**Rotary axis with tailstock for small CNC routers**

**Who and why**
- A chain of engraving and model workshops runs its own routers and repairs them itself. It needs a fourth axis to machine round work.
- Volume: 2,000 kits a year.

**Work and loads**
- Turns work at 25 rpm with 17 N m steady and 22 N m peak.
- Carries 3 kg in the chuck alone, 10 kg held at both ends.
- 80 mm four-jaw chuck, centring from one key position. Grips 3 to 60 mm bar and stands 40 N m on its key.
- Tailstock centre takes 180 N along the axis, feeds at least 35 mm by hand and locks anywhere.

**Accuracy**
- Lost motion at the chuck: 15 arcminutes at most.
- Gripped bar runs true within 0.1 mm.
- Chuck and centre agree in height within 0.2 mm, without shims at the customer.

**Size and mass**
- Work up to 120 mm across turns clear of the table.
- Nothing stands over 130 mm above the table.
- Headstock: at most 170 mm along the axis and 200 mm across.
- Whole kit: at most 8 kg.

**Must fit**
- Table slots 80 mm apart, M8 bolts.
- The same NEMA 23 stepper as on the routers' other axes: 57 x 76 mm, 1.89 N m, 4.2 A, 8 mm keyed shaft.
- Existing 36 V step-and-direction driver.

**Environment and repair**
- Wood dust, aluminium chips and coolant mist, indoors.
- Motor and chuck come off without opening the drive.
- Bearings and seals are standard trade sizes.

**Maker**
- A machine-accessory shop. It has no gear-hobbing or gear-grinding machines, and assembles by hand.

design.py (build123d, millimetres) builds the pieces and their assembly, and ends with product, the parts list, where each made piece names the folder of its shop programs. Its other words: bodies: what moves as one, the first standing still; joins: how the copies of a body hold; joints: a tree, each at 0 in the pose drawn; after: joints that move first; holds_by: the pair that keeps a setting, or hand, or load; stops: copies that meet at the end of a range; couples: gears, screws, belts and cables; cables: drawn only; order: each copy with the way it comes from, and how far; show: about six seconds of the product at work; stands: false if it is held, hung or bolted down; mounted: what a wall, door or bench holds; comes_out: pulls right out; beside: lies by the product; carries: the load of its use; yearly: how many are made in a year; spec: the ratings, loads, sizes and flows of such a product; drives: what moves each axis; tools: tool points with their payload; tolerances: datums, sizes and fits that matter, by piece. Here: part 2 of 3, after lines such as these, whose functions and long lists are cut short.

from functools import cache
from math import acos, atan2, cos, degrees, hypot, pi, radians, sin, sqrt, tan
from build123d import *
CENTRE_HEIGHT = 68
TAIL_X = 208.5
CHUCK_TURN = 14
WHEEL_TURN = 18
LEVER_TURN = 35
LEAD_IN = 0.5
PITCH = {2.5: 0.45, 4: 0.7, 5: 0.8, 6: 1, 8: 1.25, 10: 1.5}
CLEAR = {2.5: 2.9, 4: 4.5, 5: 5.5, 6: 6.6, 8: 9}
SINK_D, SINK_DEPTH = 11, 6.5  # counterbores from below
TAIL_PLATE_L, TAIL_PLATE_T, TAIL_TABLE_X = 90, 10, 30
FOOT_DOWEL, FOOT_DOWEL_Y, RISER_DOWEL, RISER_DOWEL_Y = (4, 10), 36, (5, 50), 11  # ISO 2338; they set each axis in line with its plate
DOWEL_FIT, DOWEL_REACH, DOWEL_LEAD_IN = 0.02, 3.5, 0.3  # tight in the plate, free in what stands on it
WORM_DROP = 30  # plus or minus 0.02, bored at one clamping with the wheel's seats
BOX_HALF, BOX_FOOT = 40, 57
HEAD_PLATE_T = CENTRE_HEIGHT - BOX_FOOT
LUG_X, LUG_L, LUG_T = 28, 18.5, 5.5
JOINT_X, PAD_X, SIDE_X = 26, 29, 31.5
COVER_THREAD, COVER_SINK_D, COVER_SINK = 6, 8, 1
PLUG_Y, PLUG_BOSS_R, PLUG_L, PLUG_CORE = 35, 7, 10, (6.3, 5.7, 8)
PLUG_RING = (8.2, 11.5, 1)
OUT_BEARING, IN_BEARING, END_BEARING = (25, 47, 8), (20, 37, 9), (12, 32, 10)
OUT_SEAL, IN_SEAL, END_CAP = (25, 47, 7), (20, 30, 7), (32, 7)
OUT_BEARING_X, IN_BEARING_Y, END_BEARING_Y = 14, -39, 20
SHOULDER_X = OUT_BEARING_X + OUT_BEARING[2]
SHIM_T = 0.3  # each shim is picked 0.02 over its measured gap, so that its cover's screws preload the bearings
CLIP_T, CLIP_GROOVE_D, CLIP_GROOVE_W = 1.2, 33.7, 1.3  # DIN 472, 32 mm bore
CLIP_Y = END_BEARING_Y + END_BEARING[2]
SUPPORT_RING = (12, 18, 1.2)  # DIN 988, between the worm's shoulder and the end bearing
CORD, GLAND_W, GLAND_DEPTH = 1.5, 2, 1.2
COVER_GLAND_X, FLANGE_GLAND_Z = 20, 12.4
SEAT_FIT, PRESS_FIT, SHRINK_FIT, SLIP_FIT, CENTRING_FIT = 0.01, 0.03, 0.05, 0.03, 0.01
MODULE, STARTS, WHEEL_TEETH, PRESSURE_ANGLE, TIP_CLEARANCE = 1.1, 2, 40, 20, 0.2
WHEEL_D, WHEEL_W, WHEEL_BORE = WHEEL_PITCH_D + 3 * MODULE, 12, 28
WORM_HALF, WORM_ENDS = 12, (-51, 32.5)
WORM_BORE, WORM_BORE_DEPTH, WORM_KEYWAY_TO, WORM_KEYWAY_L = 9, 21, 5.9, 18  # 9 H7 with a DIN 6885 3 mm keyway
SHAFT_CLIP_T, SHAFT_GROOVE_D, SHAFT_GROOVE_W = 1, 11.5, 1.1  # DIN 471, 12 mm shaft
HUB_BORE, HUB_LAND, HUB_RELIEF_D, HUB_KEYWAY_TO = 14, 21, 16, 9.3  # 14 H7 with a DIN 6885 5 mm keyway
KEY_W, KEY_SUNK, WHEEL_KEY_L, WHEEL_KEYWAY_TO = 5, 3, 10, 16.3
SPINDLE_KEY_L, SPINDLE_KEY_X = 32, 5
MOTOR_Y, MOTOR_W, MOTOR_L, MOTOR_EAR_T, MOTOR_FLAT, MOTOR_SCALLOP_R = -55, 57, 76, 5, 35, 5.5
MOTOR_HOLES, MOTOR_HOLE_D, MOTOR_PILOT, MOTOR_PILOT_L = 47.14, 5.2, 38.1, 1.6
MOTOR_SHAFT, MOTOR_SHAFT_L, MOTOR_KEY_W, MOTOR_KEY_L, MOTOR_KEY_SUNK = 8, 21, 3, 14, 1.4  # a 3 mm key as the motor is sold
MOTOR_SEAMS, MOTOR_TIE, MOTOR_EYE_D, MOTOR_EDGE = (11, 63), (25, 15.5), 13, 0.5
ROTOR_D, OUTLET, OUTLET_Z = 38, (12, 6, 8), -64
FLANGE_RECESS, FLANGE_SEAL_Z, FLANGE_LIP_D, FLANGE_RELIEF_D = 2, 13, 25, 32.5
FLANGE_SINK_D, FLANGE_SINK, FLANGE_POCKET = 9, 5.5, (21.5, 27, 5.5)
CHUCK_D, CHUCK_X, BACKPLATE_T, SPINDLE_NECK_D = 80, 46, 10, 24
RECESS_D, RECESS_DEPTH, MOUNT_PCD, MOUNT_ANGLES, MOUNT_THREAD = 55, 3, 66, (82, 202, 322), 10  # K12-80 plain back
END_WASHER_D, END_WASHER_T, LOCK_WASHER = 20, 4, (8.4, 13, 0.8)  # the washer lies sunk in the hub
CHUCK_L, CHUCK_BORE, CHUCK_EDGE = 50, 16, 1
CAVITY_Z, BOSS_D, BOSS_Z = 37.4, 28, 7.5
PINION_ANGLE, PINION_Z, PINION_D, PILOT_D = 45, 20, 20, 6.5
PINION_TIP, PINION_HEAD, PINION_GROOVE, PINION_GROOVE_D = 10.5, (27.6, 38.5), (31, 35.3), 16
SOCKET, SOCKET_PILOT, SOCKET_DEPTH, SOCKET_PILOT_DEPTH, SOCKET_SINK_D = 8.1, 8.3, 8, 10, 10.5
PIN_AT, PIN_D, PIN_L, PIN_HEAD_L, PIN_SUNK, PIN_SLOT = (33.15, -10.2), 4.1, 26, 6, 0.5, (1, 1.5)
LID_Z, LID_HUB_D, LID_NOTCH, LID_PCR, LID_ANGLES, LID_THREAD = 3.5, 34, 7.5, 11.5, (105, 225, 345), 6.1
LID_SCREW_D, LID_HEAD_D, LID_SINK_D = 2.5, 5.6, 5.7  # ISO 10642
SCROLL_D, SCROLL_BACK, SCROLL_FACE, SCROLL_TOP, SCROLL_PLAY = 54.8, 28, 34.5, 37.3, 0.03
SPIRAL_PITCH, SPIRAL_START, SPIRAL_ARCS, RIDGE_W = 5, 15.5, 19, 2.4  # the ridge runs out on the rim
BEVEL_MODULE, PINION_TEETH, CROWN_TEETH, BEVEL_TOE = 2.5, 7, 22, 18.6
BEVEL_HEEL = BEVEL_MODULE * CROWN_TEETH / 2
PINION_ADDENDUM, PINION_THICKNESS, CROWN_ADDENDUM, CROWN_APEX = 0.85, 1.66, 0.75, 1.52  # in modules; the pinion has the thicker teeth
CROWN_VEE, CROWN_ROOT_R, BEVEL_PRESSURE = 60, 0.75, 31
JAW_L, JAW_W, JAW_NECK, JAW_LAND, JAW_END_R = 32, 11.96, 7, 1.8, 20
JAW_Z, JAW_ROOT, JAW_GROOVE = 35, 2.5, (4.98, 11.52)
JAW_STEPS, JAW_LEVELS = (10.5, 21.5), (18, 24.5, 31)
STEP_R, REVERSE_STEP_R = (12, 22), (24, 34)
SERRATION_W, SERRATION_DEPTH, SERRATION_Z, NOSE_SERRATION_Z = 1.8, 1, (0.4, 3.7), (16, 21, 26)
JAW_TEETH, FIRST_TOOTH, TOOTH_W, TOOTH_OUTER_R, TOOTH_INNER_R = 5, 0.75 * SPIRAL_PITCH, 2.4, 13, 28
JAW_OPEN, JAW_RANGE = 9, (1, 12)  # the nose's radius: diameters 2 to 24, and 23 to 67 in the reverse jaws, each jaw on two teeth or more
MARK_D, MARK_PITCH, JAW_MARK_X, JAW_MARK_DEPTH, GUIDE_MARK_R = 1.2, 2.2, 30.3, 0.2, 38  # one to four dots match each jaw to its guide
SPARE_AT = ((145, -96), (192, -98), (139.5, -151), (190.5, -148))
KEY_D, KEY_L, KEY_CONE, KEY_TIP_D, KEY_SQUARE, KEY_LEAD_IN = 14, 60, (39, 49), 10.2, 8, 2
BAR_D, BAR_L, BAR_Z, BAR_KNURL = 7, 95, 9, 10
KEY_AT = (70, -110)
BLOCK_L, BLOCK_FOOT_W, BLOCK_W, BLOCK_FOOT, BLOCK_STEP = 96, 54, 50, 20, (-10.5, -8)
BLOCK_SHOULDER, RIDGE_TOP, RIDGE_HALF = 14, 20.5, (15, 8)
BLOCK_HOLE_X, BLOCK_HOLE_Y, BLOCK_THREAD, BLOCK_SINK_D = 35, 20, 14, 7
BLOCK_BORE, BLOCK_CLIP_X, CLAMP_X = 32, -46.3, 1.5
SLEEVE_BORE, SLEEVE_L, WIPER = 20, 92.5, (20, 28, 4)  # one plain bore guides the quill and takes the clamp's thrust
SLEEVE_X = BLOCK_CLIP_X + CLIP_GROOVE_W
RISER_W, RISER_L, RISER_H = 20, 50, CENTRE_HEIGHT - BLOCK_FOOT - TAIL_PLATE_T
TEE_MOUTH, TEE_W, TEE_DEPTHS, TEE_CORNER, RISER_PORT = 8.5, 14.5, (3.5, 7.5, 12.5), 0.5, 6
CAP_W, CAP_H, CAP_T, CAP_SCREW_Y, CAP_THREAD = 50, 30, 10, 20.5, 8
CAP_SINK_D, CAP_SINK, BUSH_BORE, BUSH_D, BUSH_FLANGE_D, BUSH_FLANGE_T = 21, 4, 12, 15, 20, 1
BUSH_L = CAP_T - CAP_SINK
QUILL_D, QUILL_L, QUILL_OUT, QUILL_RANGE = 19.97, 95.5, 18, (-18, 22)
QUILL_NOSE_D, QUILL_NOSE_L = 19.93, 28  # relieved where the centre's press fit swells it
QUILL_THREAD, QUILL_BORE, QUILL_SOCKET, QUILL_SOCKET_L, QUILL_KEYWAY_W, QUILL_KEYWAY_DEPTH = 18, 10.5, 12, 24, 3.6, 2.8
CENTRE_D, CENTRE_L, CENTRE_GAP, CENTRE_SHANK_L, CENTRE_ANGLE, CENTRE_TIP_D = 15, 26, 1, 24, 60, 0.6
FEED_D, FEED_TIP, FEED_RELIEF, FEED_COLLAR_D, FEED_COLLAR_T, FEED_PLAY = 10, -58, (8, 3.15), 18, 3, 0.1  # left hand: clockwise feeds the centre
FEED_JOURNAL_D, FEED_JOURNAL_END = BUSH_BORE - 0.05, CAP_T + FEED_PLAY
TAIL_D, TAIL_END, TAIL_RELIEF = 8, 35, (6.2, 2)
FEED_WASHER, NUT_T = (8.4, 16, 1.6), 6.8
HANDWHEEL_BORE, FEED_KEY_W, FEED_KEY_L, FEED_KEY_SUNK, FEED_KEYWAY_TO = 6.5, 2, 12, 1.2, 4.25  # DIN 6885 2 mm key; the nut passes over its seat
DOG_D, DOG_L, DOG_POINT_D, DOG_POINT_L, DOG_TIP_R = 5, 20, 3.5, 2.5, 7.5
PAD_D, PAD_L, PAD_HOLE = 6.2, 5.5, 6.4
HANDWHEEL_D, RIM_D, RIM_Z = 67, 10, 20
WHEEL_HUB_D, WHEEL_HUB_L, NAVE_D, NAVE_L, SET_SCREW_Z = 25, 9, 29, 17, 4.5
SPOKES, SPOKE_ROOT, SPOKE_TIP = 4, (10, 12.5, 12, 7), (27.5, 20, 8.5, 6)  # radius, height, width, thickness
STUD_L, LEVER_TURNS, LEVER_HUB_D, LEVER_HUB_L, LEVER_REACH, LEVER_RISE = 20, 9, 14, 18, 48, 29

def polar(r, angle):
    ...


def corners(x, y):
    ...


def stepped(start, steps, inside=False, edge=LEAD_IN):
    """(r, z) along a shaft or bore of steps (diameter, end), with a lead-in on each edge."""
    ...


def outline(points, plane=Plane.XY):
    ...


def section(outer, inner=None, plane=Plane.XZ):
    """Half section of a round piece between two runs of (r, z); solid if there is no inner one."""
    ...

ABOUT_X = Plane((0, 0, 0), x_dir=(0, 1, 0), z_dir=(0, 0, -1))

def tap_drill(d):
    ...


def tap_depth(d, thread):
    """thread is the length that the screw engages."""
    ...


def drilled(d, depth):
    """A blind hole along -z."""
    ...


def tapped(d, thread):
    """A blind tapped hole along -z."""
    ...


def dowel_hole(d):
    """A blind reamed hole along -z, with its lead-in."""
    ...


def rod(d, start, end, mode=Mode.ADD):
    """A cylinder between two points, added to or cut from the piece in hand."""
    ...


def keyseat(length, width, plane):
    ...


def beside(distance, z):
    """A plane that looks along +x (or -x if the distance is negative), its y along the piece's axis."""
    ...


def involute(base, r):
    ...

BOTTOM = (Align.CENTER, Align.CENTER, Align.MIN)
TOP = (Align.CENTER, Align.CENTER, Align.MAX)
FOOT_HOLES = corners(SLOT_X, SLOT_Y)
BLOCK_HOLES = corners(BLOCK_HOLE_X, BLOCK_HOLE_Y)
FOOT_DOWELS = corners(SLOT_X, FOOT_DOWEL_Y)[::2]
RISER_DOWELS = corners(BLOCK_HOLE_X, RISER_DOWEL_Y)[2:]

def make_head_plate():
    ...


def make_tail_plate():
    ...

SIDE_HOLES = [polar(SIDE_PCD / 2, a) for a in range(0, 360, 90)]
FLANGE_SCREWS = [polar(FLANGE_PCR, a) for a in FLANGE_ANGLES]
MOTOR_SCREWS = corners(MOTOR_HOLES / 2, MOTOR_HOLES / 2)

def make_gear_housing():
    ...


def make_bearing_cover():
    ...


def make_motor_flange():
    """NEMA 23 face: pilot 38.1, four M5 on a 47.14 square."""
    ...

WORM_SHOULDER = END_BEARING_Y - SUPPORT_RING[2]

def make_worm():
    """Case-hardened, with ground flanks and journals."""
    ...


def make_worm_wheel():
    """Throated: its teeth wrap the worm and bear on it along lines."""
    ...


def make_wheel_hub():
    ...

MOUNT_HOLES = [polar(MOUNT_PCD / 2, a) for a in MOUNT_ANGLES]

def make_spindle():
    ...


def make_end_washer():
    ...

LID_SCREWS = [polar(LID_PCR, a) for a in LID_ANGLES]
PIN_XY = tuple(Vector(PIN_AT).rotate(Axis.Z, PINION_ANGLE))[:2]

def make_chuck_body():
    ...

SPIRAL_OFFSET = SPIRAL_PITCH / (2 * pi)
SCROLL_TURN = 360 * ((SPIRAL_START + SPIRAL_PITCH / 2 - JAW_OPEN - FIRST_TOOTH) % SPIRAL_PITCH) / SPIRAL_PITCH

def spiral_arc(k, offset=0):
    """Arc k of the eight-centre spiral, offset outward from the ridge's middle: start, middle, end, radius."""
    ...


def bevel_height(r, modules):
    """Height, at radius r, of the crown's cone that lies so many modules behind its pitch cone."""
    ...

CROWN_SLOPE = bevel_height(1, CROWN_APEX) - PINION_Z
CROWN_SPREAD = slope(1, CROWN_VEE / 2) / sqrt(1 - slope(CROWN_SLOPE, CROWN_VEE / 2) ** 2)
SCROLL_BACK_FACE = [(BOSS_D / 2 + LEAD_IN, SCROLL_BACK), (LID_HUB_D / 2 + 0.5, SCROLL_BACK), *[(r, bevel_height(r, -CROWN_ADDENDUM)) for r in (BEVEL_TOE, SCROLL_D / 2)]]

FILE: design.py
def make_scroll():
    # Spiral and crown are cut at the ring's final hardness, in place of grinding them after a quench
    with BuildPart(mode=Mode.PRIVATE) as gap:
        apex, deep = bevel_height(BEVEL_TOE - 2, CROWN_APEX), 3 * BEVEL_MODULE
        with BuildSketch(Plane.YZ.offset(BEVEL_TOE - 2)) as vee:
            add(outline([(0, apex), (-deep * CROWN_SPREAD, apex - deep), (deep * CROWN_SPREAD, apex - deep)]))
            fillet(vee.vertices().sort_by(Axis.Y)[-1], CROWN_ROOT_R)
        extrude(amount=SCROLL_D / 4, dir=(1, 0, CROWN_SLOPE))
    with BuildPart() as scroll:
        revolve(outline([(BOSS_D / 2, SCROLL_BACK + LEAD_IN), *SCROLL_BACK_FACE, (SCROLL_D / 2, SCROLL_FACE), (BOSS_D / 2, SCROLL_FACE)], Plane.XZ), Axis.Z)
        with PolarLocations(0, CROWN_TEETH):
            add(gap.part, mode=Mode.SUBTRACT)
        with BuildSketch(Plane.XY.offset(SCROLL_FACE)):
            with BuildLine():
                inner, outer = ([spiral_arc(k, side * RIDGE_W / 2) for k in range(SPIRAL_ARCS)] for side in (-1, 1))
                for arc in inner + outer:
                    ThreePointArc(*arc[:3])
                SagittaArc(outer[0][0], inner[0][0], RIDGE_W / 2)
                SagittaArc(inner[-1][2], outer[-1][2], RIDGE_W / 2)
            make_face()
            Circle(SCROLL_D / 2, mode=Mode.INTERSECT)
        extrude(amount=SCROLL_TOP - SCROLL_FACE, dir=(0, 0, 1))
    return scroll.part


def pinion_radius(z, modules):
    return z * (PINION_TEETH / 2 + modules) * BEVEL_MODULE / BEVEL_HEEL


def pinion_flank(z):
    """Root, middle and tip of the flank on the +y side of the gap that lies on +x, at height z."""
    base = pinion_radius(z, 0) * cos(radians(BEVEL_PRESSURE))
    half = degrees((pi - PINION_THICKNESS) / PINION_TEETH) - involute(base, pinion_radius(z, 0))
    return [polar(r, half + involute(base, r)) for r in (base, pinion_radius(z, 0.1), pinion_radius(z, PINION_ADDENDUM + 0.2))]


def pinion_gap(z):
    """Its root is a full round."""
    flank = pinion_flank(z)
    root, half = flank[0]
    with BuildSketch(Plane.XY.offset(z), mode=Mode.PRIVATE) as gap:
        with BuildLine():
            ThreePointArc(*flank)
            Polyline(flank[2], (2 * flank[2][0], 0), (flank[2][0], -flank[2][1]))
            ThreePointArc(*[(x, -y) for x, y in flank[::-1]])
            ThreePointArc((root, -half), (root - half, 0), (root, half))
        make_face()
    return gap.sketch


PINION_PLAY = 0.06
PINION_CONE_END = (PINION_D - PINION_PLAY) / 2 / pinion_radius(1, PINION_ADDENDUM)
PINION_OUT = [*stepped(PINION_TIP, [(PILOT_D - PINION_PLAY, BEVEL_TOE)], edge=0.3)[:2], ((PILOT_D - PINION_PLAY) / 2, BEVEL_TOE),
              *[(pinion_radius(z, PINION_ADDENDUM), z) for z in (BEVEL_TOE, PINION_CONE_END)], *stepped(PINION_HEAD[0], [(PINION_D - PINION_PLAY, PINION_HEAD[1])])[2:]]


def make_pinion():
    with BuildPart(mode=Mode.PRIVATE) as gap:
        loft([pinion_gap(BEVEL_TOE - 0.5), pinion_gap(PINION_HEAD[0])], ruled=True)
    with BuildPart() as pinion:
        revolve(section(PINION_OUT), Axis.Z)
        with PolarLocations(0, PINION_TEETH):
            add(gap.part, mode=Mode.SUBTRACT)
        revolve(section([(PINION_D, z) for z in PINION_GROOVE], [(PINION_GROOVE_D / 2, z) for z in PINION_GROOVE]), Axis.Z, mode=Mode.SUBTRACT)
        with Locations((0, 0, PINION_HEAD[1])):
            add(drilled(SOCKET_PILOT, SOCKET_PILOT_DEPTH), mode=Mode.SUBTRACT)
            Box(SOCKET, SOCKET, SOCKET_DEPTH, align=TOP, mode=Mode.SUBTRACT)
            Cone(0, SOCKET_SINK_D / 2, SOCKET_SINK_D / 2, align=TOP, mode=Mode.SUBTRACT)
    return pinion.part


PIN_OUT = stepped(0, [(5, PIN_HEAD_L), (PIN_D, PIN_L)], edge=0.45)


def make_lock_pin():
    with BuildPart() as pin:
        revolve(section(PIN_OUT), Axis.Z)
        Box(2 * PIN_D, *PIN_SLOT, align=BOTTOM, mode=Mode.SUBTRACT)
    return pin.part


LID_END = SCROLL_BACK - 0.1
LID_OUT = stepped(LID_Z, [(RECESS_D - 0.1, BOSS_Z), (LID_HUB_D, LID_END)])
LID_IN = stepped(LID_Z, [(CHUCK_BORE, BOSS_Z), (BOSS_D + 0.1, LID_END)], inside=True, edge=0.3)


def make_chuck_cover():
    with BuildPart() as cover:
        revolve(section(LID_OUT, LID_IN), Axis.Z)
        with Locations(Location((0, 0, PINION_Z - LID_NOTCH / 2), (0, 0, PINION_ANGLE))):
            Box(LID_HUB_D, LID_NOTCH, LID_END, align=(Align.MIN, Align.CENTER, Align.MIN), mode=Mode.SUBTRACT)
        with Locations(*[Location((x, y, LID_Z), (180, 0, 0)) for x, y in LID_SCREWS]):
            CounterSinkHole(CLEAR[LID_SCREW_D] / 2, LID_SINK_D / 2, BOSS_Z - LID_Z + 0.1, 90)
    return cover.part


def across(x, r, y=0, half=JAW_W / 2 + 1):
    """Three points of an arc across a jaw, from -y to +y, that is furthest from the nose at (x, y)."""
    return [(x - r + sqrt(r * r - (v - y) ** 2), v) for v in (-half, 0, half)]


def between(near, far, z):
    """The face between two arcs across a jaw."""
    with BuildSketch(Plane.XY.offset(z), mode=Mode.PRIVATE) as strip:
        with BuildLine():
            for arc in (near, far):
                ThreePointArc(*arc)
            for end in (0, 2):
                Line(near[end], far[end])
        make_face()
    return strip.sketch


def tooth_middles(number):
    return [FIRST_TOOTH + (k + (number - 1) / 4) * SPIRAL_PITCH for k in range(JAW_TEETH)]


def tooth_flanks(x):
    return across(x - TOOTH_W / 2, TOOTH_INNER_R, SPIRAL_OFFSET), across(x + TOOTH_W / 2, TOOTH_OUTER_R, SPIRAL_OFFSET)


def jaw_marks(number):
    return [(JAW_MARK_X, (dot - (number - 1) / 2) * MARK_PITCH) for dot in range(number)]


def jaw_steps(reverse):
    """Each step's place, radius, floor and top."""
    levels = list(zip(JAW_LEVELS, JAW_LEVELS[1:]))
    return [(x, r, *z) for x, r, z in zip(JAW_STEPS, REVERSE_STEP_R if reverse else STEP_R, levels if reverse else levels[::-1])]


JAW_BEVEL = (JAW_W - JAW_LAND) / 2


def jaw(number, reverse):
    up = (0, 0, 1)
    with BuildSketch(mode=Mode.PRIVATE) as plan:
        with BuildLine():
            end = across(JAW_L, JAW_END_R, half=JAW_W / 2)
            ThreePointArc(*end)
            Polyline(end[2], (JAW_BEVEL, JAW_W / 2), (0, JAW_LAND / 2), (0, -JAW_LAND / 2), (JAW_BEVEL, -JAW_W / 2), end[0])
        make_face()
    with BuildPart(mode=Mode.PRIVATE) as piece:
        with Locations((0, 0, JAW_ROOT)):
            Box(JAW_L, JAW_W + 2, JAW_LEVELS[-1] - JAW_ROOT, align=(Align.MIN, Align.CENTER, Align.MIN))
        for x in tooth_middles(number):
            extrude(between(*tooth_flanks(x), 0), amount=JAW_ROOT, dir=up)
        extrude(plan.sketch, amount=JAW_LEVELS[-1], dir=up, mode=Mode.INTERSECT)
        with Locations(*[(JAW_L / 2, side * (JAW_NECK + JAW_W) / 2, JAW_GROOVE[0]) for side in (-1, 1)]):
            Box(JAW_L + 2, JAW_W, JAW_GROOVE[1] - JAW_GROOVE[0], align=BOTTOM, mode=Mode.SUBTRACT)
        into, clear = (1, across(-2, JAW_L)) if reverse else (-1, across(JAW_L + 3, JAW_L))
        for x, r, floor, top in jaw_steps(reverse):
            extrude(between(across(x, r), clear, floor), amount=JAW_LEVELS[-1], dir=up, mode=Mode.SUBTRACT)
            for z in SERRATION_Z:
                extrude(between(across(x + into * SERRATION_DEPTH, r + into * SERRATION_DEPTH), clear, floor + z), amount=SERRATION_W, dir=up, mode=Mode.SUBTRACT)
        with Locations(*[Location((x, y, JAW_ROOT), (180, 0, 0)) for x, y in jaw_marks(number)]):
            add(drilled(MARK_D, JAW_MARK_DEPTH), mode=Mode.SUBTRACT)
        if not reverse:
            with Locations(*[(0, 0, z) for z in NOSE_SERRATION_Z]):
                Box(2 * SERRATION_DEPTH, JAW_W, SERRATION_W, align=BOTTOM, mode=Mode.SUBTRACT)
    return piece.part


def make_jaw_1():
    return jaw(1, False)


def make_jaw_2():
    return jaw(2, False)


def make_jaw_3():
    return jaw(3, False)


def make_jaw_4():
    return jaw(4, False)


def make_reverse_jaw_1():
    return jaw(1, True)


def make_reverse_jaw_2():
    return jaw(2, True)


def make_reverse_jaw_3():
    return jaw(3, True)


def make_reverse_jaw_4():
    return jaw(4, True)


KEY_OUT = [(KEY_D / 2 - 1, 0), (KEY_D / 2, 1), (KEY_D / 2, KEY_CONE[0]), (KEY_TIP_D / 2, KEY_CONE[1]), (KEY_TIP_D / 2, KEY_L - KEY_LEAD_IN), (KEY_TIP_D / 2 - KEY_LEAD_IN, KEY_L)]
BAR_OUT = stepped(-BAR_L / 2, [(BAR_D, BAR_L / 2)], edge=0.8)


def make_key_shaft():
    with BuildPart() as shaft:
        revolve(section(KEY_OUT), Axis.Z)
        with BuildSketch(Plane.XY.offset(KEY_CONE[1])):
            Circle(KEY_D)
            Rectangle(KEY_SQUARE, KEY_SQUARE, rotation=45, mode=Mode.SUBTRACT)
        extrude(amount=KEY_L, mode=Mode.SUBTRACT)
        rod(BAR_D - PRESS_FIT, (-KEY_D, 0, BAR_Z), (KEY_D, 0, BAR_Z), Mode.SUBTRACT)
    return shaft.part


def make_key_bar():
    with BuildPart() as bar:
        revolve(section(BAR_OUT), Axis.Z)
    return bar.part


# ---------------------------------------------------------------- tailstock
def riser_outline(extra=0):
    """Corners (x, z) of the 20 x 40 profile, whose two slotted faces are milled to give the centre height."""
    lip, wide, deep = TEE_DEPTHS
    quarter = [(RISER_W / 2, -extra), (TEE_MOUTH / 2, -extra), (TEE_MOUTH / 2, lip), (TEE_W / 2, lip), (TEE_W / 2, wide), (TEE_MOUTH / 2, wide), (TEE_MOUTH / 2, deep)]
    lower = [*quarter, *[(-x, z) for x, z in quarter[::-1]]]
    return [*lower, *[(-x, RISER_H - z) for x, z in lower]]


def riser_profile(extra=0):
    with BuildSketch(Plane.XZ, mode=Mode.PRIVATE) as profile:
        add(outline(riser_outline(extra)[::-1]))
        fillet([v for v in profile.vertices() if 0 < v.Y < RISER_H or extra], TEE_CORNER)
        with Locations((0, RISER_H / 2)):
            Circle(RISER_PORT / 2, mode=Mode.SUBTRACT)
    return profile.sketch


def make_riser():
    with BuildPart() as riser:
        extrude(riser_profile(), amount=RISER_L / 2, both=True)
        with Locations((0, -BLOCK_HOLE_Y), (0, BLOCK_HOLE_Y)):
            Hole(CLEAR[6] / 2)
        with Locations(Location((0, RISER_DOWEL_Y, TEE_DEPTHS[2]), (180, 0, 0))):
            CounterSinkHole((RISER_DOWEL[0] + DOWEL_FIT) / 2, RISER_DOWEL[0] / 2 + DOWEL_LEAD_IN, RISER_H - 2 * TEE_DEPTHS[2] + 1, 90)
    return riser.part


def block_outline(extra=0):
    """Corners (y, z) of the extrusion."""
    half = [(BLOCK_FOOT_W / 2, -BLOCK_FOOT - extra), (BLOCK_FOOT_W / 2, BLOCK_STEP[0]), (BLOCK_W / 2, BLOCK_STEP[1]), (BLOCK_W / 2, BLOCK_SHOULDER), (RIDGE_HALF[0], BLOCK_SHOULDER), (RIDGE_HALF[1], RIDGE_TOP)]
    return [*half, *[(-y, z) for y, z in half[::-1]]]


def block_profile(extra=0):
    with BuildSketch(Plane.YZ, mode=Mode.PRIVATE) as profile:
        add(outline(block_outline(extra)))
        fillet([v for v in profile.vertices() if v.Y > -BLOCK_FOOT or extra], TEE_CORNER)
    return profile.sketch


def make_quill_housing():
    end = BLOCK_L / 2
    with BuildPart() as block:
        extrude(block_profile(), amount=end, both=True)
        revolve(section(stepped(-end, [(BLOCK_BORE, end)], inside=True, edge=0.3), plane=ABOUT_X), Axis.X, mode=Mode.SUBTRACT)
        rod(CLIP_GROOVE_D, (BLOCK_CLIP_X, 0, 0), (BLOCK_CLIP_X + CLIP_GROOVE_W, 0, 0), Mode.SUBTRACT)
        with Locations(*[(x, y, BLOCK_SHOULDER) for x, y in BLOCK_HOLES]):
            CounterSinkHole(tap_drill(6) / 2, BLOCK_SINK_D / 2, BLOCK_SHOULDER + BLOCK_FOOT, 90)
        for x, y in BLOCK_HOLES:
            rod(6, (x, y, -BLOCK_FOOT), (x, y, tap_depth(6, BLOCK_THREAD) - BLOCK_FOOT), Mode.SUBTRACT)
        with Locations(*[Location((x, y, -BLOCK_FOOT), (180, 0, 0)) for x, y in RISER_DOWELS]):
            add(dowel_hole(RISER_DOWEL[0]), mode=Mode.SUBTRACT)
        with Locations(*[Plane((end, y, 0), z_dir=(1, 0, 0)) for y in (-CAP_SCREW_Y, CAP_SCREW_Y)]):
            add(tapped(5, CAP_THREAD), mode=Mode.SUBTRACT)
            add(drilled(tap_drill(5), end - BLOCK_HOLE_X - 1), mode=Mode.SUBTRACT)
        rod(6, (CLAMP_X, 0, 0), (CLAMP_X, BLOCK_W, 0), Mode.SUBTRACT)
        rod(CLEAR[DOG_D], (CLAMP_X, 0, 0), (CLAMP_X, 0, -BLOCK_W), Mode.SUBTRACT)
    return block.part


SLEEVE_OUT = stepped(0, [(BLOCK_BORE + PRESS_FIT, SLEEVE_L)])
SLEEVE_IN = stepped(0, [(WIPER[1], WIPER[2]), (SLEEVE_BORE, SLEEVE_L)], inside=True, edge=0.3)
CLAMP_Z = CLAMP_X - SLEEVE_X


def make_quill_sleeve():
    with BuildPart() as sleeve:
        revolve(section(SLEEVE_OUT, SLEEVE_IN), Axis.Z)
        rod(PAD_HOLE, (0, 0, CLAMP_Z), (BLOCK_BORE, 0, CLAMP_Z), Mode.SUBTRACT)
        rod(DOG_D, (0, 0, CLAMP_Z), (0, -BLOCK_BORE, CLAMP_Z), Mode.SUBTRACT)
    return sleeve.part


PAD_OUT = stepped(0, [(PAD_D, PAD_L)], edge=0.3)


def make_clamp_pad():
    with BuildPart() as pad:
        revolve(section(PAD_OUT), Axis.Z)
    return pad.part


QUILL_NOSE = -BLOCK_L / 2 - QUILL_OUT
QUILL_SHELL = stepped(0, [(QUILL_NOSE_D, QUILL_NOSE_L), (QUILL_D, QUILL_L)])
QUILL_KEYWAY = [CLAMP_X - QUILL_NOSE + travel for travel in QUILL_RANGE]


def make_quill():
    with BuildPart() as quill:
        revolve(section(QUILL_SHELL), Axis.Z)
        with Locations(Rotation(180, 0, 0)):
            CounterSinkHole(QUILL_SOCKET / 2, QUILL_SOCKET / 2 + LEAD_IN, QUILL_SOCKET_L, 90)
            add(drilled(QUILL_BORE, QUILL_L - QUILL_THREAD), mode=Mode.SUBTRACT)
        with Locations((0, 0, QUILL_L)):
            CounterSinkHole(FEED_D / 2, FEED_D / 2 + 0.3, QUILL_THREAD + 1, 90)
        length = QUILL_KEYWAY[1] - QUILL_KEYWAY[0] + QUILL_KEYWAY_W
        extrude(keyseat(length, QUILL_KEYWAY_W, beside(SLEEVE_BORE / 2 - QUILL_KEYWAY_DEPTH, sum(QUILL_KEYWAY) / 2)), amount=KEY_W, mode=Mode.SUBTRACT)
    return quill.part


CENTRE_CONE = (CENTRE_D - CENTRE_TIP_D) / 2 / tan(radians(CENTRE_ANGLE / 2))
CENTRE_OUT = [(CENTRE_TIP_D / 2, -CENTRE_L), (CENTRE_D / 2, CENTRE_CONE - CENTRE_L), *stepped(-1, [(CENTRE_D, 0), (QUILL_SOCKET + PRESS_FIT, CENTRE_SHANK_L + CENTRE_GAP)])[2:]]


def make_centre():
    with BuildPart() as centre:
        revolve(section(CENTRE_OUT), Axis.Z)
    return centre.part


FEED_NUT_Z = FEED_JOURNAL_END + FEED_WASHER[2]
HANDWHEEL_Z = FEED_NUT_Z + NUT_T
TAIL_THREAD_END, FEED_SEAT_D, FEED_KEY_Z = HANDWHEEL_Z + LEAD_IN, HANDWHEEL_BORE - SLIP_FIT, HANDWHEEL_Z + NAVE_L / 2
FEED_OUT = stepped(FEED_TIP, [(FEED_D, 0), (FEED_COLLAR_D, FEED_COLLAR_T), (FEED_JOURNAL_D, FEED_JOURNAL_END), (TAIL_D, TAIL_THREAD_END), (FEED_SEAT_D, TAIL_END)])
FEED_RELIEFS = [(FEED_RELIEF[0], -FEED_RELIEF[1], 0), (TAIL_RELIEF[0], FEED_JOURNAL_END, FEED_JOURNAL_END + TAIL_RELIEF[1])]


def make_feed_screw():
    with BuildPart() as screw:
        revolve(section(FEED_OUT), Axis.Z)
        for d, start, end in FEED_RELIEFS:
            revolve(section([(FEED_D, start), (FEED_D, end)], [(d / 2, start), (d / 2, end)]), Axis.Z, mode=Mode.SUBTRACT)
        extrude(keyseat(FEED_KEY_L, FEED_KEY_W, beside(HANDWHEEL_BORE / 2 - FEED_KEY_SUNK, FEED_KEY_Z)), amount=FEED_KEY_W, mode=Mode.SUBTRACT)
    return screw.part


BUSH_OUT = stepped(-BUSH_FLANGE_T, [(BUSH_FLANGE_D, 0), (BUSH_D + PRESS_FIT, BUSH_L)], edge=0.3)
BUSH_IN = stepped(-BUSH_FLANGE_T, [(BUSH_BORE, BUSH_L)], inside=True, edge=0.3)


def make_thrust_bush():
    with BuildPart() as bush:
        revolve(section(BUSH_OUT, BUSH_IN), Axis.Z)
    return bush.part


def make_rear_cap():
    with BuildPart() as cap:
        Box(CAP_W, CAP_H, CAP_T, align=BOTTOM)
        chamfer(cap.edges().group_by(Axis.Z)[-1], 0.3)
        revolve(section(stepped(0, [(CAP_SINK_D, CAP_SINK), (BUSH_D, CAP_T)], inside=True, edge=0.3)), Axis.Z, mode=Mode.SUBTRACT)
        with Locations((-CAP_SCREW_Y, 0), (CAP_SCREW_Y, 0)):
            Hole(CLEAR[5] / 2)
    return cap.part


RIM_R = (HANDWHEEL_D - RIM_D) / 2
SET_SCREW_ANGLE, HANDWHEEL_SINK_D = 180, 9


def handwheel_casting(stock=0):
    with BuildPart(mode=Mode.PRIVATE) as casting:
        hub = [(WHEEL_HUB_D / 2 + stock, -stock), (WHEEL_HUB_D / 2 + 1.2 * stock, WHEEL_HUB_L), (NAVE_D / 2, WHEEL_HUB_L + 2), (NAVE_D / 2 - 2, NAVE_L - 1), (NAVE_D / 2 - 4, NAVE_L)]
        revolve(section(hub), Axis.Z)
        with BuildSketch(Plane.XZ):
            with Locations((RIM_R, RIM_Z)):
                Circle(RIM_D / 2)
        revolve(axis=Axis.Z)
        for k in range(SPOKES):
            for r, z, width, thick in (SPOKE_ROOT, SPOKE_TIP):
                with BuildSketch(Plane((*polar(r, k * 360 / SPOKES), z), x_dir=polar(1, k * 360 / SPOKES + 90), z_dir=polar(1, k * 360 / SPOKES))):
                    Ellipse(width / 2, thick / 2)
            loft(ruled=True)
    return casting.part


def make_handwheel():
    with BuildPart() as wheel:
        add(handwheel_casting())
        revolve(section(stepped(0, [(HANDWHEEL_BORE, NAVE_L)], inside=True)), Axis.Z, mode=Mode.SUBTRACT)
        Cone(HANDWHEEL_SINK_D / 2, 0, HANDWHEEL_SINK_D / 2, align=BOTTOM, mode=Mode.SUBTRACT)
        Box(FEED_KEYWAY_TO, FEED_KEY_W, NAVE_L, align=(Align.MIN, Align.CENTER, Align.MIN), mode=Mode.SUBTRACT)
        rod(4, (0, 0, SET_SCREW_Z), (*polar(WHEEL_HUB_D / 2 + 1, SET_SCREW_ANGLE), SET_SCREW_Z), Mode.SUBTRACT)
    return wheel.part


# ---------------------------------------------------------------- bought parts
HEADS = {3: (5.5, 2.5), 4: (7, 3), 5: (8.5, 4), 6: (10, 5)}  # head and key of ISO 4762
HEXAGONS = {5: (8, 4.7), 6: (10, 5.2), 8: (13, NUT_T)}  # flats and height of ISO 4032


def hexagon(flats, z):
    with BuildSketch(Plane.XY.offset(z), mode=Mode.PRIVATE) as sketch:
        RegularPolygon(flats / 2, 6, major_radius=False)
    return sketch.sketch


def socket_screw(d, length, head, key, depth):
    """A shank along -z under a head of (r, z) points."""
    with BuildPart(mode=Mode.PRIVATE) as screw:
        revolve(section([(0.4 * d, -length), (d / 2, 0.1 * d - length), *head]), Axis.Z)
        extrude(hexagon(key, head[-1][1]), amount=-depth, mode=Mode.SUBTRACT)
    return screw.part


@cache
def make_cap_screw(d, length):
    head, key = HEADS[d]
    return socket_screw(d, length, [(d / 2, 0), (head / 2, 0), (head / 2, 0.9 * d), (0.45 * head, d)], key, 0.55 * d)


def make_cover_screw():
    return socket_screw(4, 8, [(2, 0), (3.8, 0), (3.8, 0.33), (3.45, 0.88), (1.55, 2.2)], 2.5, 1.3)


def make_chuck_cover_screw():
    return socket_screw(LID_SCREW_D, 10, [(LID_SCREW_D / 2, (LID_SCREW_D - LID_HEAD_D) / 2), (LID_HEAD_D / 2, 0)], 1.5, 1.1)


def make_set_screw():
    return socket_screw(4, 8, [(2, 0)], 2, 2.5)


def make_oil_plug():
    return socket_screw(8, PLUG_L, [(4, 0), (6, 0), (6, 3)], 4, 4)


def make_dog_screw():
    with BuildPart() as screw:
        revolve(section([(DOG_POINT_D / 2, -DOG_L), (DOG_POINT_D / 2, DOG_POINT_L - DOG_L), (DOG_D / 2, DOG_POINT_L - DOG_L + 0.7), (DOG_D / 2, 0)]), Axis.Z)
        extrude(hexagon(2.5, 0), amount=-3, mode=Mode.SUBTRACT)
    return screw.part


def hex_head(flats, height):
    with BuildPart(mode=Mode.PRIVATE) as head:
        extrude(hexagon(flats, 0), amount=height)
        revolve(section([(flats / 2, 0), (0.6 * flats, 0.06 * flats), (0.6 * flats, height - 0.06 * flats), (flats / 2, height)]), Axis.Z, mode=Mode.INTERSECT)
    return head.part


def make_nut(d):
    with BuildPart() as nut:
        add(hex_head(*HEXAGONS[d]))
        Hole(d / 2)
    return nut.part


def make_spindle_bolt():
    with BuildPart() as bolt:
        add(hex_head(13, 5.3))
        revolve(section([(3.4, -16), (4, -15.4), (4, 0)]), Axis.Z)
    return bolt.part


def ring(bore, outside, width, edge=0):
    with BuildPart(mode=Mode.PRIVATE) as piece:
        if edge:
            revolve(section(stepped(0, [(outside, width)], edge=edge), stepped(0, [(bore, width)], inside=True, edge=edge)), Axis.Z)
        else:
            Cylinder(outside / 2, width, align=BOTTOM)
            Hole(bore / 2)
    return piece.part


def make_inner_ring(bore, outside, width):
    return ring(bore, bore + 0.32 * (outside - bore), width, 0.3)


def make_outer_ring(bore, outside, width):
    """The outer ring with the balls' room, which stands back from both faces."""
    race, rim = bore / 2 + 0.16 * (outside - bore) + 0.05, outside / 2 - 0.16 * (outside - bore)
    with BuildPart() as piece:
        revolve(section(stepped(0, [(outside, width)], edge=0.3), [(rim, 0), (rim, 0.5), (race, 0.5), (race, width - 0.5), (rim, width - 0.5), (rim, width)]), Axis.Z)
    return piece.part


def make_lip_seal(bore, outside, width):
    """Its closed face is at z = 0."""
    r, rim = bore / 2, outside / 2
    with BuildPart() as seal:
        revolve(outline([(r + 0.3, 0), (rim, 0), (rim, width - 0.5), (rim - 0.4, width), (rim - 1.4, width), (rim - 1.4, 1.5), (r + 1.8, 1.5), (r + 1.8, width - 1.5),
                         (r + 0.6, width - 1.5), (r, width - 2.3), (r, width - 2.8), (r + 0.7, 2)], Plane.XZ), Axis.Z)
    return seal.part


def make_end_cap():
    d, width = END_CAP
    with BuildPart() as cap:
        revolve(outline([(0, 0), (d / 2, 0), (d / 2, width - 0.5), (d / 2 - 0.4, width), (d / 2 - 1.5, width), (d / 2 - 1.5, 1.5), (0, 1.5)], Plane.XZ), Axis.Z)
    return cap.part


def make_o_ring(bore):
    with BuildPart() as seal:
        Torus((bore + CORD) / 2, CORD / 2)
    return seal.part


def make_circlip(bore, outside, thick, lug):
    """An open ring with two eyes at radius lug."""
    with BuildPart() as clip:
        with BuildSketch():
            Circle(outside / 2)
            with Locations(polar(lug, 18), polar(lug, -18)):
                Circle(1.8)
            Circle(bore / 2, mode=Mode.SUBTRACT)
            with Locations(polar(lug, 18), polar(lug, -18)):
                Circle(0.8, mode=Mode.SUBTRACT)
            Rectangle(outside, 0.3 * lug, align=(Align.MIN, Align.CENTER), mode=Mode.SUBTRACT)
        extrude(amount=thick)
    return clip.part


def make_key(width, length):
    """DIN 6885 A: its floor on x = 0, its length along z."""
    with BuildPart() as key:
        extrude(keyseat(length, width, Plane.YZ), amount=width)
    return key.part


def make_dowel(d, length):
    with BuildPart() as dowel:
        revolve(section(stepped(0, [(d, length)], edge=0.1 * d)), Axis.Z)
    return dowel.part


def make_sleeve():
    with BuildPart() as sleeve:
        add(ring(MOTOR_SHAFT, WORM_BORE + PRESS_FIT, MOTOR_SHAFT_L + MOTOR_Y - WORM_ENDS[0]))
        Box(WORM_BORE, MOTOR_KEY_W + 0.2, 2 * MOTOR_SHAFT_L, align=(Align.MIN, Align.CENTER, Align.CENTER), mode=Mode.SUBTRACT)
    return sleeve.part


MOTOR_KEY_Z = MOTOR_SHAFT_L - MOTOR_KEY_L / 2 - 1.5


def make_motor():
    """Its face is at z = 0, its shaft points to +z."""
    with BuildPart() as motor:
        with BuildSketch() as stack:
            Rectangle(MOTOR_W, MOTOR_W)
            with Locations(*corners(MOTOR_W / 2, MOTOR_W / 2)):
                RectangleRounded(MOTOR_W - MOTOR_FLAT, MOTOR_W - MOTOR_FLAT, MOTOR_SCALLOP_R, mode=Mode.SUBTRACT)
            fillet([v for v in stack.vertices() if max(abs(v.X), abs(v.Y)) > MOTOR_W / 2 - 0.1], 1.5)
        extrude(amount=-MOTOR_L)
        chamfer(motor.edges().group_by(Axis.Z)[0], MOTOR_EDGE)
        for z in MOTOR_SEAMS:
            with BuildSketch(Plane.XY.offset(-z)):
                Rectangle(MOTOR_W + 1, MOTOR_W + 1)
                offset(stack.sketch, -0.3, mode=Mode.SUBTRACT)
            extrude(amount=0.3, mode=Mode.SUBTRACT)
        with BuildSketch():
            RectangleRounded(MOTOR_W, MOTOR_W, 4)
            with Locations(*MOTOR_SCREWS):
                Circle(MOTOR_HOLE_D / 2, mode=Mode.SUBTRACT)
        extrude(amount=-MOTOR_EAR_T)
        Cylinder(MOTOR_PILOT / 2, MOTOR_PILOT_L, align=BOTTOM)
        with Locations((0, -MOTOR_W / 2 + 0.5, OUTLET_Z)):
            Box(*OUTLET, align=(Align.CENTER, Align.MAX, Align.MIN))
        rod(ROTOR_D + 0.6, (0, 0, -MOTOR_SEAMS[0]), (0, 0, -MOTOR_SEAMS[1]), Mode.SUBTRACT)
        with Locations(Location((0, 0, -MOTOR_L), (180, 0, 0))):
            CounterBoreHole(MOTOR_SHAFT / 2 + 0.03, MOTOR_EYE_D / 2, 4)
            with Locations(*corners(*MOTOR_TIE)):
                CounterSinkHole(1.25, 2, 3, 90)
    return motor.part


def make_motor_rotor():
    with BuildPart() as rotor:
        revolve(section(stepped(2 - MOTOR_L, [(MOTOR_SHAFT, 0.1 - MOTOR_SEAMS[1]), (ROTOR_D, -0.1 - MOTOR_SEAMS[0]), (MOTOR_SHAFT, MOTOR_SHAFT_L)])), Axis.Z)
        with Locations(Location((0, 0, 2 - MOTOR_L), (180, 0, 0))):
            add(drilled(2.5, 3), mode=Mode.SUBTRACT)
        extrude(keyseat(MOTOR_KEY_L, MOTOR_KEY_W, beside(MOTOR_SHAFT / 2 - MOTOR_KEY_SUNK, MOTOR_KEY_Z)), amount=MOTOR_KEY_W, mode=Mode.SUBTRACT)
    return rotor.part


PLUG_SIZE, PLUG_AT = (17, 20, 8), (-41, -40, 0)


def make_motor_plug():
    """Four poles at 3.96 mm, with a keying rib; its lead comes in at -y."""
    with BuildPart() as plug:
        Box(*PLUG_SIZE, align=(Align.CENTER, Align.MIN, Align.MIN))
        chamfer(plug.edges().filter_by(Axis.Y).group_by(Axis.Z)[-1], 1)
        with Locations((PLUG_SIZE[0] / 2, PLUG_SIZE[1], 2)):
            Box(2, PLUG_SIZE[1] / 2, 2, align=(Align.CENTER, Align.MAX, Align.MIN))
        with Locations(*[((k - 1.5) * 3.96, PLUG_SIZE[1], PLUG_SIZE[2] / 2) for k in range(4)]):
            Box(2.6, 8, 2.6, align=(Align.CENTER, Align.MAX, Align.CENTER), mode=Mode.SUBTRACT)
    return plug.part


def make_wiper():
    """Its outer face is at z = 0."""
    r, rim, width = WIPER[0] / 2, WIPER[1] / 2, WIPER[2]
    with BuildPart() as wiper:
        revolve(outline([(r, 0), (r + 0.8, 0), (r + 1.8, 0.8), (rim - 1.2, 0.8), (rim - 1.2, 0), (rim, 0), (rim, width - 0.4), (rim - 0.4, width), (r + 1, width), (r + 1, 2), (r, 0.6)], Plane.XZ), Axis.Z)
    return wiper.part


def make_clamp_lever():
    """Its stud points to -z and its arm to +x."""
    with BuildPart() as lever:
        r = LEVER_HUB_D / 2
        revolve(section([(2.4, -STUD_L), (3, 0.6 - STUD_L), (3, 0), (5, 0), (5, 3), (r - 0.5, 3), (r, LEVER_HUB_L - 2), (r - 1.5, LEVER_HUB_L)]), Axis.Z)
        for x, z, width, thick in ((2, LEVER_HUB_L - 6, 10.5, 10), (LEVER_REACH / 2, (LEVER_HUB_L - 5 + LEVER_RISE) / 2, 8.5, 7), (LEVER_REACH, LEVER_RISE, 7, 5.5)):
            with BuildSketch(Plane((x, 0, z), x_dir=(0, 1, 0), z_dir=(1, 0, 0))):
                RectangleRounded(width, thick, 1.5)
        loft()
        extrude(hexagon(3, LEVER_HUB_L), amount=-2.5, mode=Mode.SUBTRACT)
    return lever.part


# ---------------------------------------------------------------- places
def on_axis(x=0, turn=0, way=1):
    """z along the A axis; at turn 0 the piece's x points to the front, and turn lifts it."""
    return Plane((x, 0, CENTRE_HEIGHT), x_dir=(0, -cos(radians(turn)), sin(radians(turn))), z_dir=(way, 0, 0)).location


def on_worm(y=0, way=1):
    """z along the worm's axis, x up."""
    return Plane((0, y, CENTRE_HEIGHT - WORM_DROP), x_dir=(0, 0, 1), z_dir=(0, way, 0)).location


def pointing(at, way):
    return Plane(at, z_dir=way).location


FLIP = Rot(180, 0, 0)
GEARBOX = Pos(0, 0, CENTRE_HEIGHT)
COVER = on_axis(way=-1)
MOTOR = on_worm(MOTOR_Y) * Rot(0, 0, -90)
SPINDLE = on_axis(0, CHUCK_TURN)
CHUCK = on_axis(CHUCK_X, CHUCK_TURN)
WORM_TURN = ((90 + CHUCK_TURN) * WHEEL_TEETH / STARTS) % (360 / STARTS)
WORM = on_worm() * Rot(0, 0, WORM_TURN)
ROTOR = WORM * Pos(0, 0, MOTOR_Y)
PINION_TURN = 180 / PINION_TEETH + (PINION_ANGLE - SCROLL_TURN) * CROWN_TEETH / PINION_TEETH
PINION = CHUCK * Plane((0, 0, PINION_Z), x_dir=(0, 0, 1), z_dir=polar(1, PINION_ANGLE)).location * Rot(0, 0, PINION_TURN)
JAWS = [CHUCK * Rot(0, 0, 90 * k) * Pos(JAW_OPEN, 0, JAW_Z) for k in range(4)]

SPARES = [Pos(x, y, JAW_W / 2) * Rot(-90, 0, 0) for x, y in SPARE_AT]
CHUCK_KEY = Plane((*KEY_AT, KEY_D / 2), x_dir=(0, 1, 0), z_dir=(1, 0, 0)).location
TAIL = Pos(TAIL_X, 0, 0)
BLOCK = Pos(TAIL_X, 0, CENTRE_HEIGHT)
CAP_X = TAIL_X + BLOCK_L / 2
FEED = on_axis(CAP_X, WHEEL_TURN)
HANDWHEEL = FEED * Pos(0, 0, HANDWHEEL_Z)
PAD_Y = QUILL_D / 2
LEVER = Plane((TAIL_X + CLAMP_X, PAD_Y + PAD_L + STUD_L, CENTRE_HEIGHT), x_dir=(sin(radians(LEVER_TURN)), 0, cos(radians(LEVER_TURN))), z_dir=(0, 1, 0)).location

if __name__ == "__main__":
    out_inner, out_outer, out_seal = make_inner_ring(*OUT_BEARING), make_outer_ring(*OUT_BEARING), make_lip_seal(*OUT_SEAL)
    circlip = make_circlip(CLIP_GROOVE_D - 5.5, CLIP_GROOVE_D, CLIP_T, CLIP_GROOVE_D / 2 - 2.8)
    foot_nut, cover_screw, lid_screw = make_nut(6), make_cover_screw(), make_chuck_cover_screw()
    riser, foot_dowel, riser_dowel = make_riser(), make_dowel(*FOOT_DOWEL), make_dowel(*RISER_DOWEL)
    assembly = Compound(children=[
        Pos() * make_head_plate(),  # Head plate-1
        *[Pos(x, y, HEAD_PLATE_T + DOWEL_REACH - FOOT_DOWEL[1]) * foot_dowel for x, y in FOOT_DOWELS],  # Foot dowel
        GEARBOX * make_gear_housing(),  # Gear housing-1
        *[Pos(x, y, SINK_DEPTH) * FLIP * make_cap_screw(6, 16) for x, y in FOOT_HOLES],  # Foot screw
        *[Pos(x, y, HEAD_PLATE_T + LUG_T) * Rot(0, 0, 90) * foot_nut for x, y in FOOT_HOLES],  # Foot nut
        COVER * make_bearing_cover(),  # Bearing cover-1
        *[COVER * Pos(x, y, PAD_X - COVER_SINK) * cover_screw for x, y in SIDE_HOLES],  # Cover screw
        COVER * Pos(0, 0, COVER_GLAND_X + GLAND_W / 2) * make_o_ring(51),  # Cover O-ring-1
        COVER * Pos(0, 0, SHOULDER_X) * ring(OUT_BEARING[1] - 6, OUT_BEARING[1] - 0.2, SHIM_T),  # Output shim-1
        *[on_axis(x) * out_outer for x in (OUT_BEARING_X, -SHOULDER_X)],  # Output bearing outer ring
        *[on_axis(x) * out_inner for x in (OUT_BEARING_X, -SHOULDER_X)],  # Output bearing inner ring
        *[on_axis(side * SIDE_X, way=-side) * out_seal for side in (1, -1)],  # Output seal
        SPINDLE * make_wheel_hub(),  # Wheel hub-1
        SPINDLE * make_worm_wheel(),  # Worm wheel-1
        SPINDLE * Pos(WHEEL_BORE / 2 - KEY_SUNK, 0, 0) * make_key(KEY_W, WHEEL_KEY_L),  # Wheel key-1
        WORM * make_worm(),  # Worm-1
        on_worm(IN_BEARING_Y) * make_outer_ring(*IN_BEARING),  # Input bearing outer ring-1
        on_worm(IN_BEARING_Y) * make_inner_ring(*IN_BEARING),  # Input bearing inner ring-1
        on_worm(END_BEARING_Y) * make_outer_ring(*END_BEARING),  # End bearing outer ring-1
        on_worm(END_BEARING_Y) * make_inner_ring(*END_BEARING),  # End bearing inner ring-1
        on_worm(WORM_SHOULDER) * ring(SUPPORT_RING[0] + 0.05, *SUPPORT_RING[1:]),  # Support ring-1
        on_worm(IN_BEARING_Y - SHIM_T) * ring(FLANGE_RELIEF_D - 0.5, IN_BEARING[1] - 0.2, SHIM_T),  # Worm shim-1
        on_worm(CLIP_Y) * make_circlip(SHAFT_GROOVE_D, SHAFT_GROOVE_D + 3.5, SHAFT_CLIP_T, SHAFT_GROOVE_D / 2 + 1.7),  # Shaft circlip-1
        on_worm(CLIP_Y) * circlip,  # Bore circlip-1
        on_worm(BOX_HALF, -1) * make_end_cap(),  # End cap-1
        pointing((0, PLUG_Y, CENTRE_HEIGHT), (0, 1, 0)) * ring(*PLUG_RING),  # Plug ring-1
        pointing((0, PLUG_Y + PLUG_RING[2], CENTRE_HEIGHT), (0, 1, 0)) * make_oil_plug(),  # Oil plug-1
        MOTOR * make_motor_flange(),  # Motor flange-1
        *[MOTOR * Pos(x, y, FLANGE_SINK) * FLIP * make_cap_screw(5, 14) for x, y in FLANGE_SCREWS],  # Flange screw
        MOTOR * Pos(0, 0, FLANGE_GLAND_Z + GLAND_W / 2) * make_o_ring(34),  # Flange O-ring-1
        MOTOR * Pos(0, 0, FLANGE_SEAL_Z - IN_SEAL[2]) * make_lip_seal(*IN_SEAL),  # Input seal-1
        MOTOR * make_motor(),  # Motor-1
        ROTOR * make_motor_rotor(),  # Motor rotor-1
        ROTOR * Pos(MOTOR_SHAFT / 2 - MOTOR_KEY_SUNK, 0, MOTOR_KEY_Z) * make_key(MOTOR_KEY_W, MOTOR_KEY_L),  # Motor key-1
        WORM * Pos(0, 0, WORM_ENDS[0]) * make_sleeve(),  # Input sleeve-1
        *[MOTOR * Pos(x, y, -MOTOR_EAR_T) * FLIP * make_cap_screw(5, 14) for x, y in MOTOR_SCREWS],  # Motor screw
        Pos(*PLUG_AT) * make_motor_plug(),  # Motor plug-1
        SPINDLE * make_spindle(),  # Spindle-1
        SPINDLE * Pos(HUB_BORE / 2 - KEY_SUNK, 0, SPINDLE_KEY_X) * make_key(KEY_W, SPINDLE_KEY_L),  # Spindle key-1
        on_axis(END_WASHER_T - SIDE_X, way=-1) * make_end_washer(),  # End washer-1
        on_axis(-SIDE_X, way=-1) * ring(*LOCK_WASHER),  # Lock washer-1
        on_axis(-SIDE_X - LOCK_WASHER[2], way=-1) * make_spindle_bolt(),  # Spindle bolt-1
        CHUCK * make_chuck_body(),  # Chuck body-1
        *[CHUCK * Pos(x, y, -BACKPLATE_T) * FLIP * make_cap_screw(6, 20) for x, y in MOUNT_HOLES],  # Chuck screw
        CHUCK * Rot(0, 0, SCROLL_TURN) * make_scroll(),  # Scroll-1
        PINION * make_pinion(),  # Pinion-1
        CHUCK * Pos(*PIN_XY, PIN_SUNK) * make_lock_pin(),  # Lock pin-1
        CHUCK * make_chuck_cover(),  # Chuck cover-1
        *[CHUCK * Pos(x, y, LID_Z + (LID_SINK_D - LID_HEAD_D) / 2) * FLIP * lid_screw for x, y in LID_SCREWS],  # Chuck cover screw
        JAWS[0] * make_jaw_1(),  # Jaw 1-1
        JAWS[1] * make_jaw_2(),  # Jaw 2-1
        JAWS[2] * make_jaw_3(),  # Jaw 3-1
        JAWS[3] * make_jaw_4(),  # Jaw 4-1
        SPARES[0] * make_reverse_jaw_3(),  # Reverse jaw 3-1
        SPARES[1] * make_reverse_jaw_4(),  # Reverse jaw 4-1
        SPARES[2] * make_reverse_jaw_1(),  # Reverse jaw 1-1
        SPARES[3] * make_reverse_jaw_2(),  # Reverse jaw 2-1
        CHUCK_KEY * make_key_shaft(),  # Key shaft-1
        CHUCK_KEY * Pos(0, 0, BAR_Z) * Rot(0, 90, 0) * make_key_bar(),  # Key bar-1
        TAIL * make_tail_plate(),  # Tail plate-1
        *[TAIL * Pos(x, 0, TAIL_PLATE_T) * riser for x in (-BLOCK_HOLE_X, BLOCK_HOLE_X)],  # Riser
        *[TAIL * Pos(x, y, SINK_DEPTH) * FLIP * make_cap_screw(6, 55) for x, y in BLOCK_HOLES],  # Riser screw
        *[BLOCK * Pos(x, y, DOWEL_REACH - BLOCK_FOOT - RISER_DOWEL[1]) * riser_dowel for x, y in RISER_DOWELS],  # Riser dowel
        BLOCK * make_quill_housing(),  # Quill housing-1
        on_axis(TAIL_X + SLEEVE_X, 180) * make_quill_sleeve(),  # Quill sleeve-1
        on_axis(TAIL_X + SLEEVE_X) * make_wiper(),  # Wiper-1
        on_axis(TAIL_X + SLEEVE_X - CLIP_T, -60) * circlip,  # Bore circlip-2
        on_axis(TAIL_X + QUILL_NOSE, -90) * make_quill(),  # Quill-1
        on_axis(TAIL_X + QUILL_NOSE - CENTRE_GAP) * make_centre(),  # Centre-1
        BLOCK * Pos(CLAMP_X, 0, -DOG_TIP_R - DOG_L) * FLIP * make_dog_screw(),  # Dog screw-1
        BLOCK * Pos(CLAMP_X, 0, -BLOCK_FOOT) * FLIP * make_nut(DOG_D),  # Dog nut-1
        pointing((TAIL_X + CLAMP_X, PAD_Y, CENTRE_HEIGHT), (0, 1, 0)) * make_clamp_pad(),  # Clamp pad-1
        LEVER * make_clamp_lever(),  # Clamp lever-1
        on_axis(CAP_X) * make_rear_cap(),  # Rear cap-1
        *[on_axis(CAP_X + CAP_T) * Pos(y, 0, 0) * make_cap_screw(5, 18) for y in (-CAP_SCREW_Y, CAP_SCREW_Y)],  # Cap screw
        on_axis(CAP_X + CAP_SINK) * make_thrust_bush(),  # Thrust bush-1
        FEED * make_feed_screw(),  # Feed screw-1
        FEED * Pos(0, 0, FEED_JOURNAL_END) * ring(*FEED_WASHER),  # Feed washer-1
        FEED * Pos(0, 0, FEED_NUT_Z) * make_nut(TAIL_D),  # Feed nut-1
        FEED * Pos(HANDWHEEL_BORE / 2 - FEED_KEY_SUNK, 0, FEED_KEY_Z) * make_key(FEED_KEY_W, FEED_KEY_L),  # Handwheel key-1
        HANDWHEEL * make_handwheel(),  # Handwheel-1
        HANDWHEEL * Rot(0, 0, SET_SCREW_ANGLE) * Pos(FEED_SEAT_D / 2 + 8, 0, SET_SCREW_Z) * Rot(0, 90, 0) * make_set_screw(),  # Set screw-1
    ])


def made(name, material, finish, **more):
    return {name: {"folder": name.lower().replace(" ", "_"), "material": material, "finish": finish, **more}}


def bought(name, grams, finish="steel", **more):
    return {"bought": name, "grams": grams, "finish": finish, **more}


def thread(d, start, end, male=False):
    return {"male": male, "d": d, "pitch": PITCH[d], "from": list(start), "to": list(end)}


def copies(name, count):
    return [f"{name}-{k + 1}" for k in range(count)]


def put(names, way, travel, **more):
    return {"put": [names] if isinstance(names, str) else names, "from": list(way), "travel": travel, **more}


def direction(place, axis="z_dir"):
    return list(getattr(Plane(place), axis))


PX, NX, PY, NY, PZ, NZ = (1, 0, 0), (-1, 0, 0), (0, 1, 0), (0, -1, 0), (0, 0, 1), (0, 0, -1)
A_AT, WORM_AT = [0, 0, CENTRE_HEIGHT], [0, 0, CENTRE_HEIGHT - WORM_DROP]
JAW_TRAVEL = [r - JAW_OPEN for r in JAW_RANGE]
PINION_PER_MM = 360 / SPIRAL_PITCH * CROWN_TEETH / PINION_TEETH
WHEEL_PER_MM = 360 / PITCH[FEED_D]
HARD, CASE_STEEL, BLACK = "steel", "case-hardening steel 16MnCr5", "blackened steel"
OUTLET_AT = [0, MOTOR_Y + OUTLET_Z + OUTLET[2], CENTRE_HEIGHT - WORM_DROP - MOTOR_W / 2 - OUTLET[1] / 2]

product = {
    "name": "CNC rotary axis with tailstock",
    "yearly": 2000,
    "pieces": {
        **made("Head plate", "aluminium 6061-T6", "aluminium"),
        **made("Gear housing", "aluminium A380", "aluminium"),
        **made("Bearing cover", "aluminium A380", "aluminium"),
        **made("Motor flange", "aluminium A380", "aluminium"),
        **made("Wheel hub", "ductile iron", "steel"),
        **made("Spindle", "steel C45", "steel"),
        **made("End washer", "steel C45", "zinc steel"),
        # The body is cut from quenched and tempered bar: the jaws' grip bends the four small pillars that carry its boss
        **made("Chuck body", "alloy steel 42CrMo4 +QT", "steel", threads=[thread(5, (*PIN_XY, 0), (*PIN_XY, PIN_SUNK + PIN_HEAD_L))]),
        **made("Scroll", "wear steel 450 HB", HARD),
        **made("Pinion", CASE_STEEL, BLACK),
        **made("Lock pin", "steel C45", BLACK, threads=[thread(5, (0, 0, 0), (0, 0, PIN_HEAD_L), True)]),
        **made("Chuck cover", "cast iron", "cast iron"),
        **{name: piece for k in range(1, 5) for kind in ("Jaw", "Reverse jaw") for name, piece in made(f"{kind} {k}", "alloy steel 42CrMo4", HARD).items()},
        **made("Key shaft", "alloy steel 42CrMo4", BLACK),
        **made("Key bar", "alloy steel 42CrMo4", BLACK),
        **made("Tail plate", "aluminium 6061-T6", "aluminium"),
        **made("Riser", "aluminium 6063-T6", "aluminium"),
        **made("Quill housing", "aluminium 6063-T6", "aluminium"),
        **made("Quill sleeve", "cast iron", "cast iron"),
        **made("Clamp pad", "brass C360", "brass"),
        **made("Quill", "steel C45", "steel", threads=[thread(FEED_D, (0, 0, QUILL_L), (0, 0, QUILL_L - QUILL_THREAD))]),
        **made("Centre", "bearing steel 100Cr6", HARD),
        **made("Feed screw", "steel C45", "steel", threads=[thread(FEED_D, (0, 0, FEED_TIP), (0, 0, -FEED_RELIEF[1]), True), thread(TAIL_D, (0, 0, TAIL_THREAD_END), (0, 0, FEED_RELIEFS[1][2]), True)]),
        **made("Thrust bush", "phosphor bronze", "bronze"),
        **made("Rear cap", "aluminium 6061-T6", "aluminium"),
        **made("Handwheel", "cast iron", "chrome"),
        "Worm": bought("hardened and ground worm shaft of an NMRV030 20:1 set, module 1.1, 2 starts, bore 9", 130, material=CASE_STEEL),
        "Worm wheel": bought("throated CuSn12 worm wheel matched to it, module 1.1, 40 teeth, bore 28 with keyway, 0.03 to 0.05 mm backlash at 30 mm centres", 101, "bronze", material="phosphor bronze"),
        "Motor": bought("stepper motor NEMA 23, 57 x 76, 1.89 N m, 4.2 A", 800, "black paint"),
        "Motor rotor": bought("stepper motor NEMA 23, 57 x 76, 1.89 N m, 4.2 A", 300),
        "Motor plug": bought("keyed plug, 4 poles, 3.96 mm, 7 A", 3, "white plastic", material="PA6"),
        "Motor key": bought("parallel key DIN 6885 A 3x3x14", 1),
        "Input sleeve": bought("slit reducing sleeve 8 x 9 x 17", 2),
        "Wheel key": bought("parallel key DIN 6885 A 5x5x10", 2),
        "Spindle key": bought("parallel key DIN 6885 A 5x5x32", 6),
        "Handwheel key": bought("parallel key DIN 6885 A 2x2x12", 0.4),
        "Foot dowel": {"bought": "ISO2338 4x10"},
        "Riser dowel": {"bought": "ISO2338 5x50"},
        "Output bearing outer ring": bought("ball bearing 16005, 25 x 47 x 8", 40),
        "Output bearing inner ring": bought("ball bearing 16005, 25 x 47 x 8", 20),
        "Input bearing outer ring": bought("ball bearing 61904, 20 x 37 x 9", 25),
        "Input bearing inner ring": bought("ball bearing 61904, 20 x 37 x 9", 13),
        "End bearing outer ring": {"bought": "BEARING 6201"},
        "End bearing inner ring": {"bought": "BEARING 6201"},
        "Output seal": bought("shaft seal 25 x 47 x 7 NBR", 13, "black rubber", material="rubber NBR"),
        "Input seal": bought("shaft seal 20 x 30 x 7 NBR", 5, "black rubber", material="rubber NBR"),
        "End cap": bought("bore sealing cap 32 x 7 NBR", 7, "black rubber", material="rubber NBR"),
        "Cover O-ring": {"bought": "ORING 51x1.5", "material": "rubber NBR"},
        "Flange O-ring": {"bought": "ORING 34x1.5", "material": "rubber NBR"},
        "Output shim": bought("shim ring 41 x 47 x 0.3", 0.9),
        "Worm shim": bought("shim ring 32 x 37 x 0.3", 0.6),
        "Support ring": bought("hardened support ring DIN 988 S 12 x 18 x 1.2", 1.3),
        "Bore circlip": bought("circlip DIN 472 32 x 1.2", 2, BLACK, material="spring steel", flexible=True),
        "Shaft circlip": bought("circlip DIN 471 12 x 1", 0.5, BLACK, material="spring steel", flexible=True),
        "Oil plug": bought("collar screw plug M8 x 10", 6, "zinc steel", threads=[thread(8, (0, 0, 0), (0, 0, -PLUG_L), True)]),
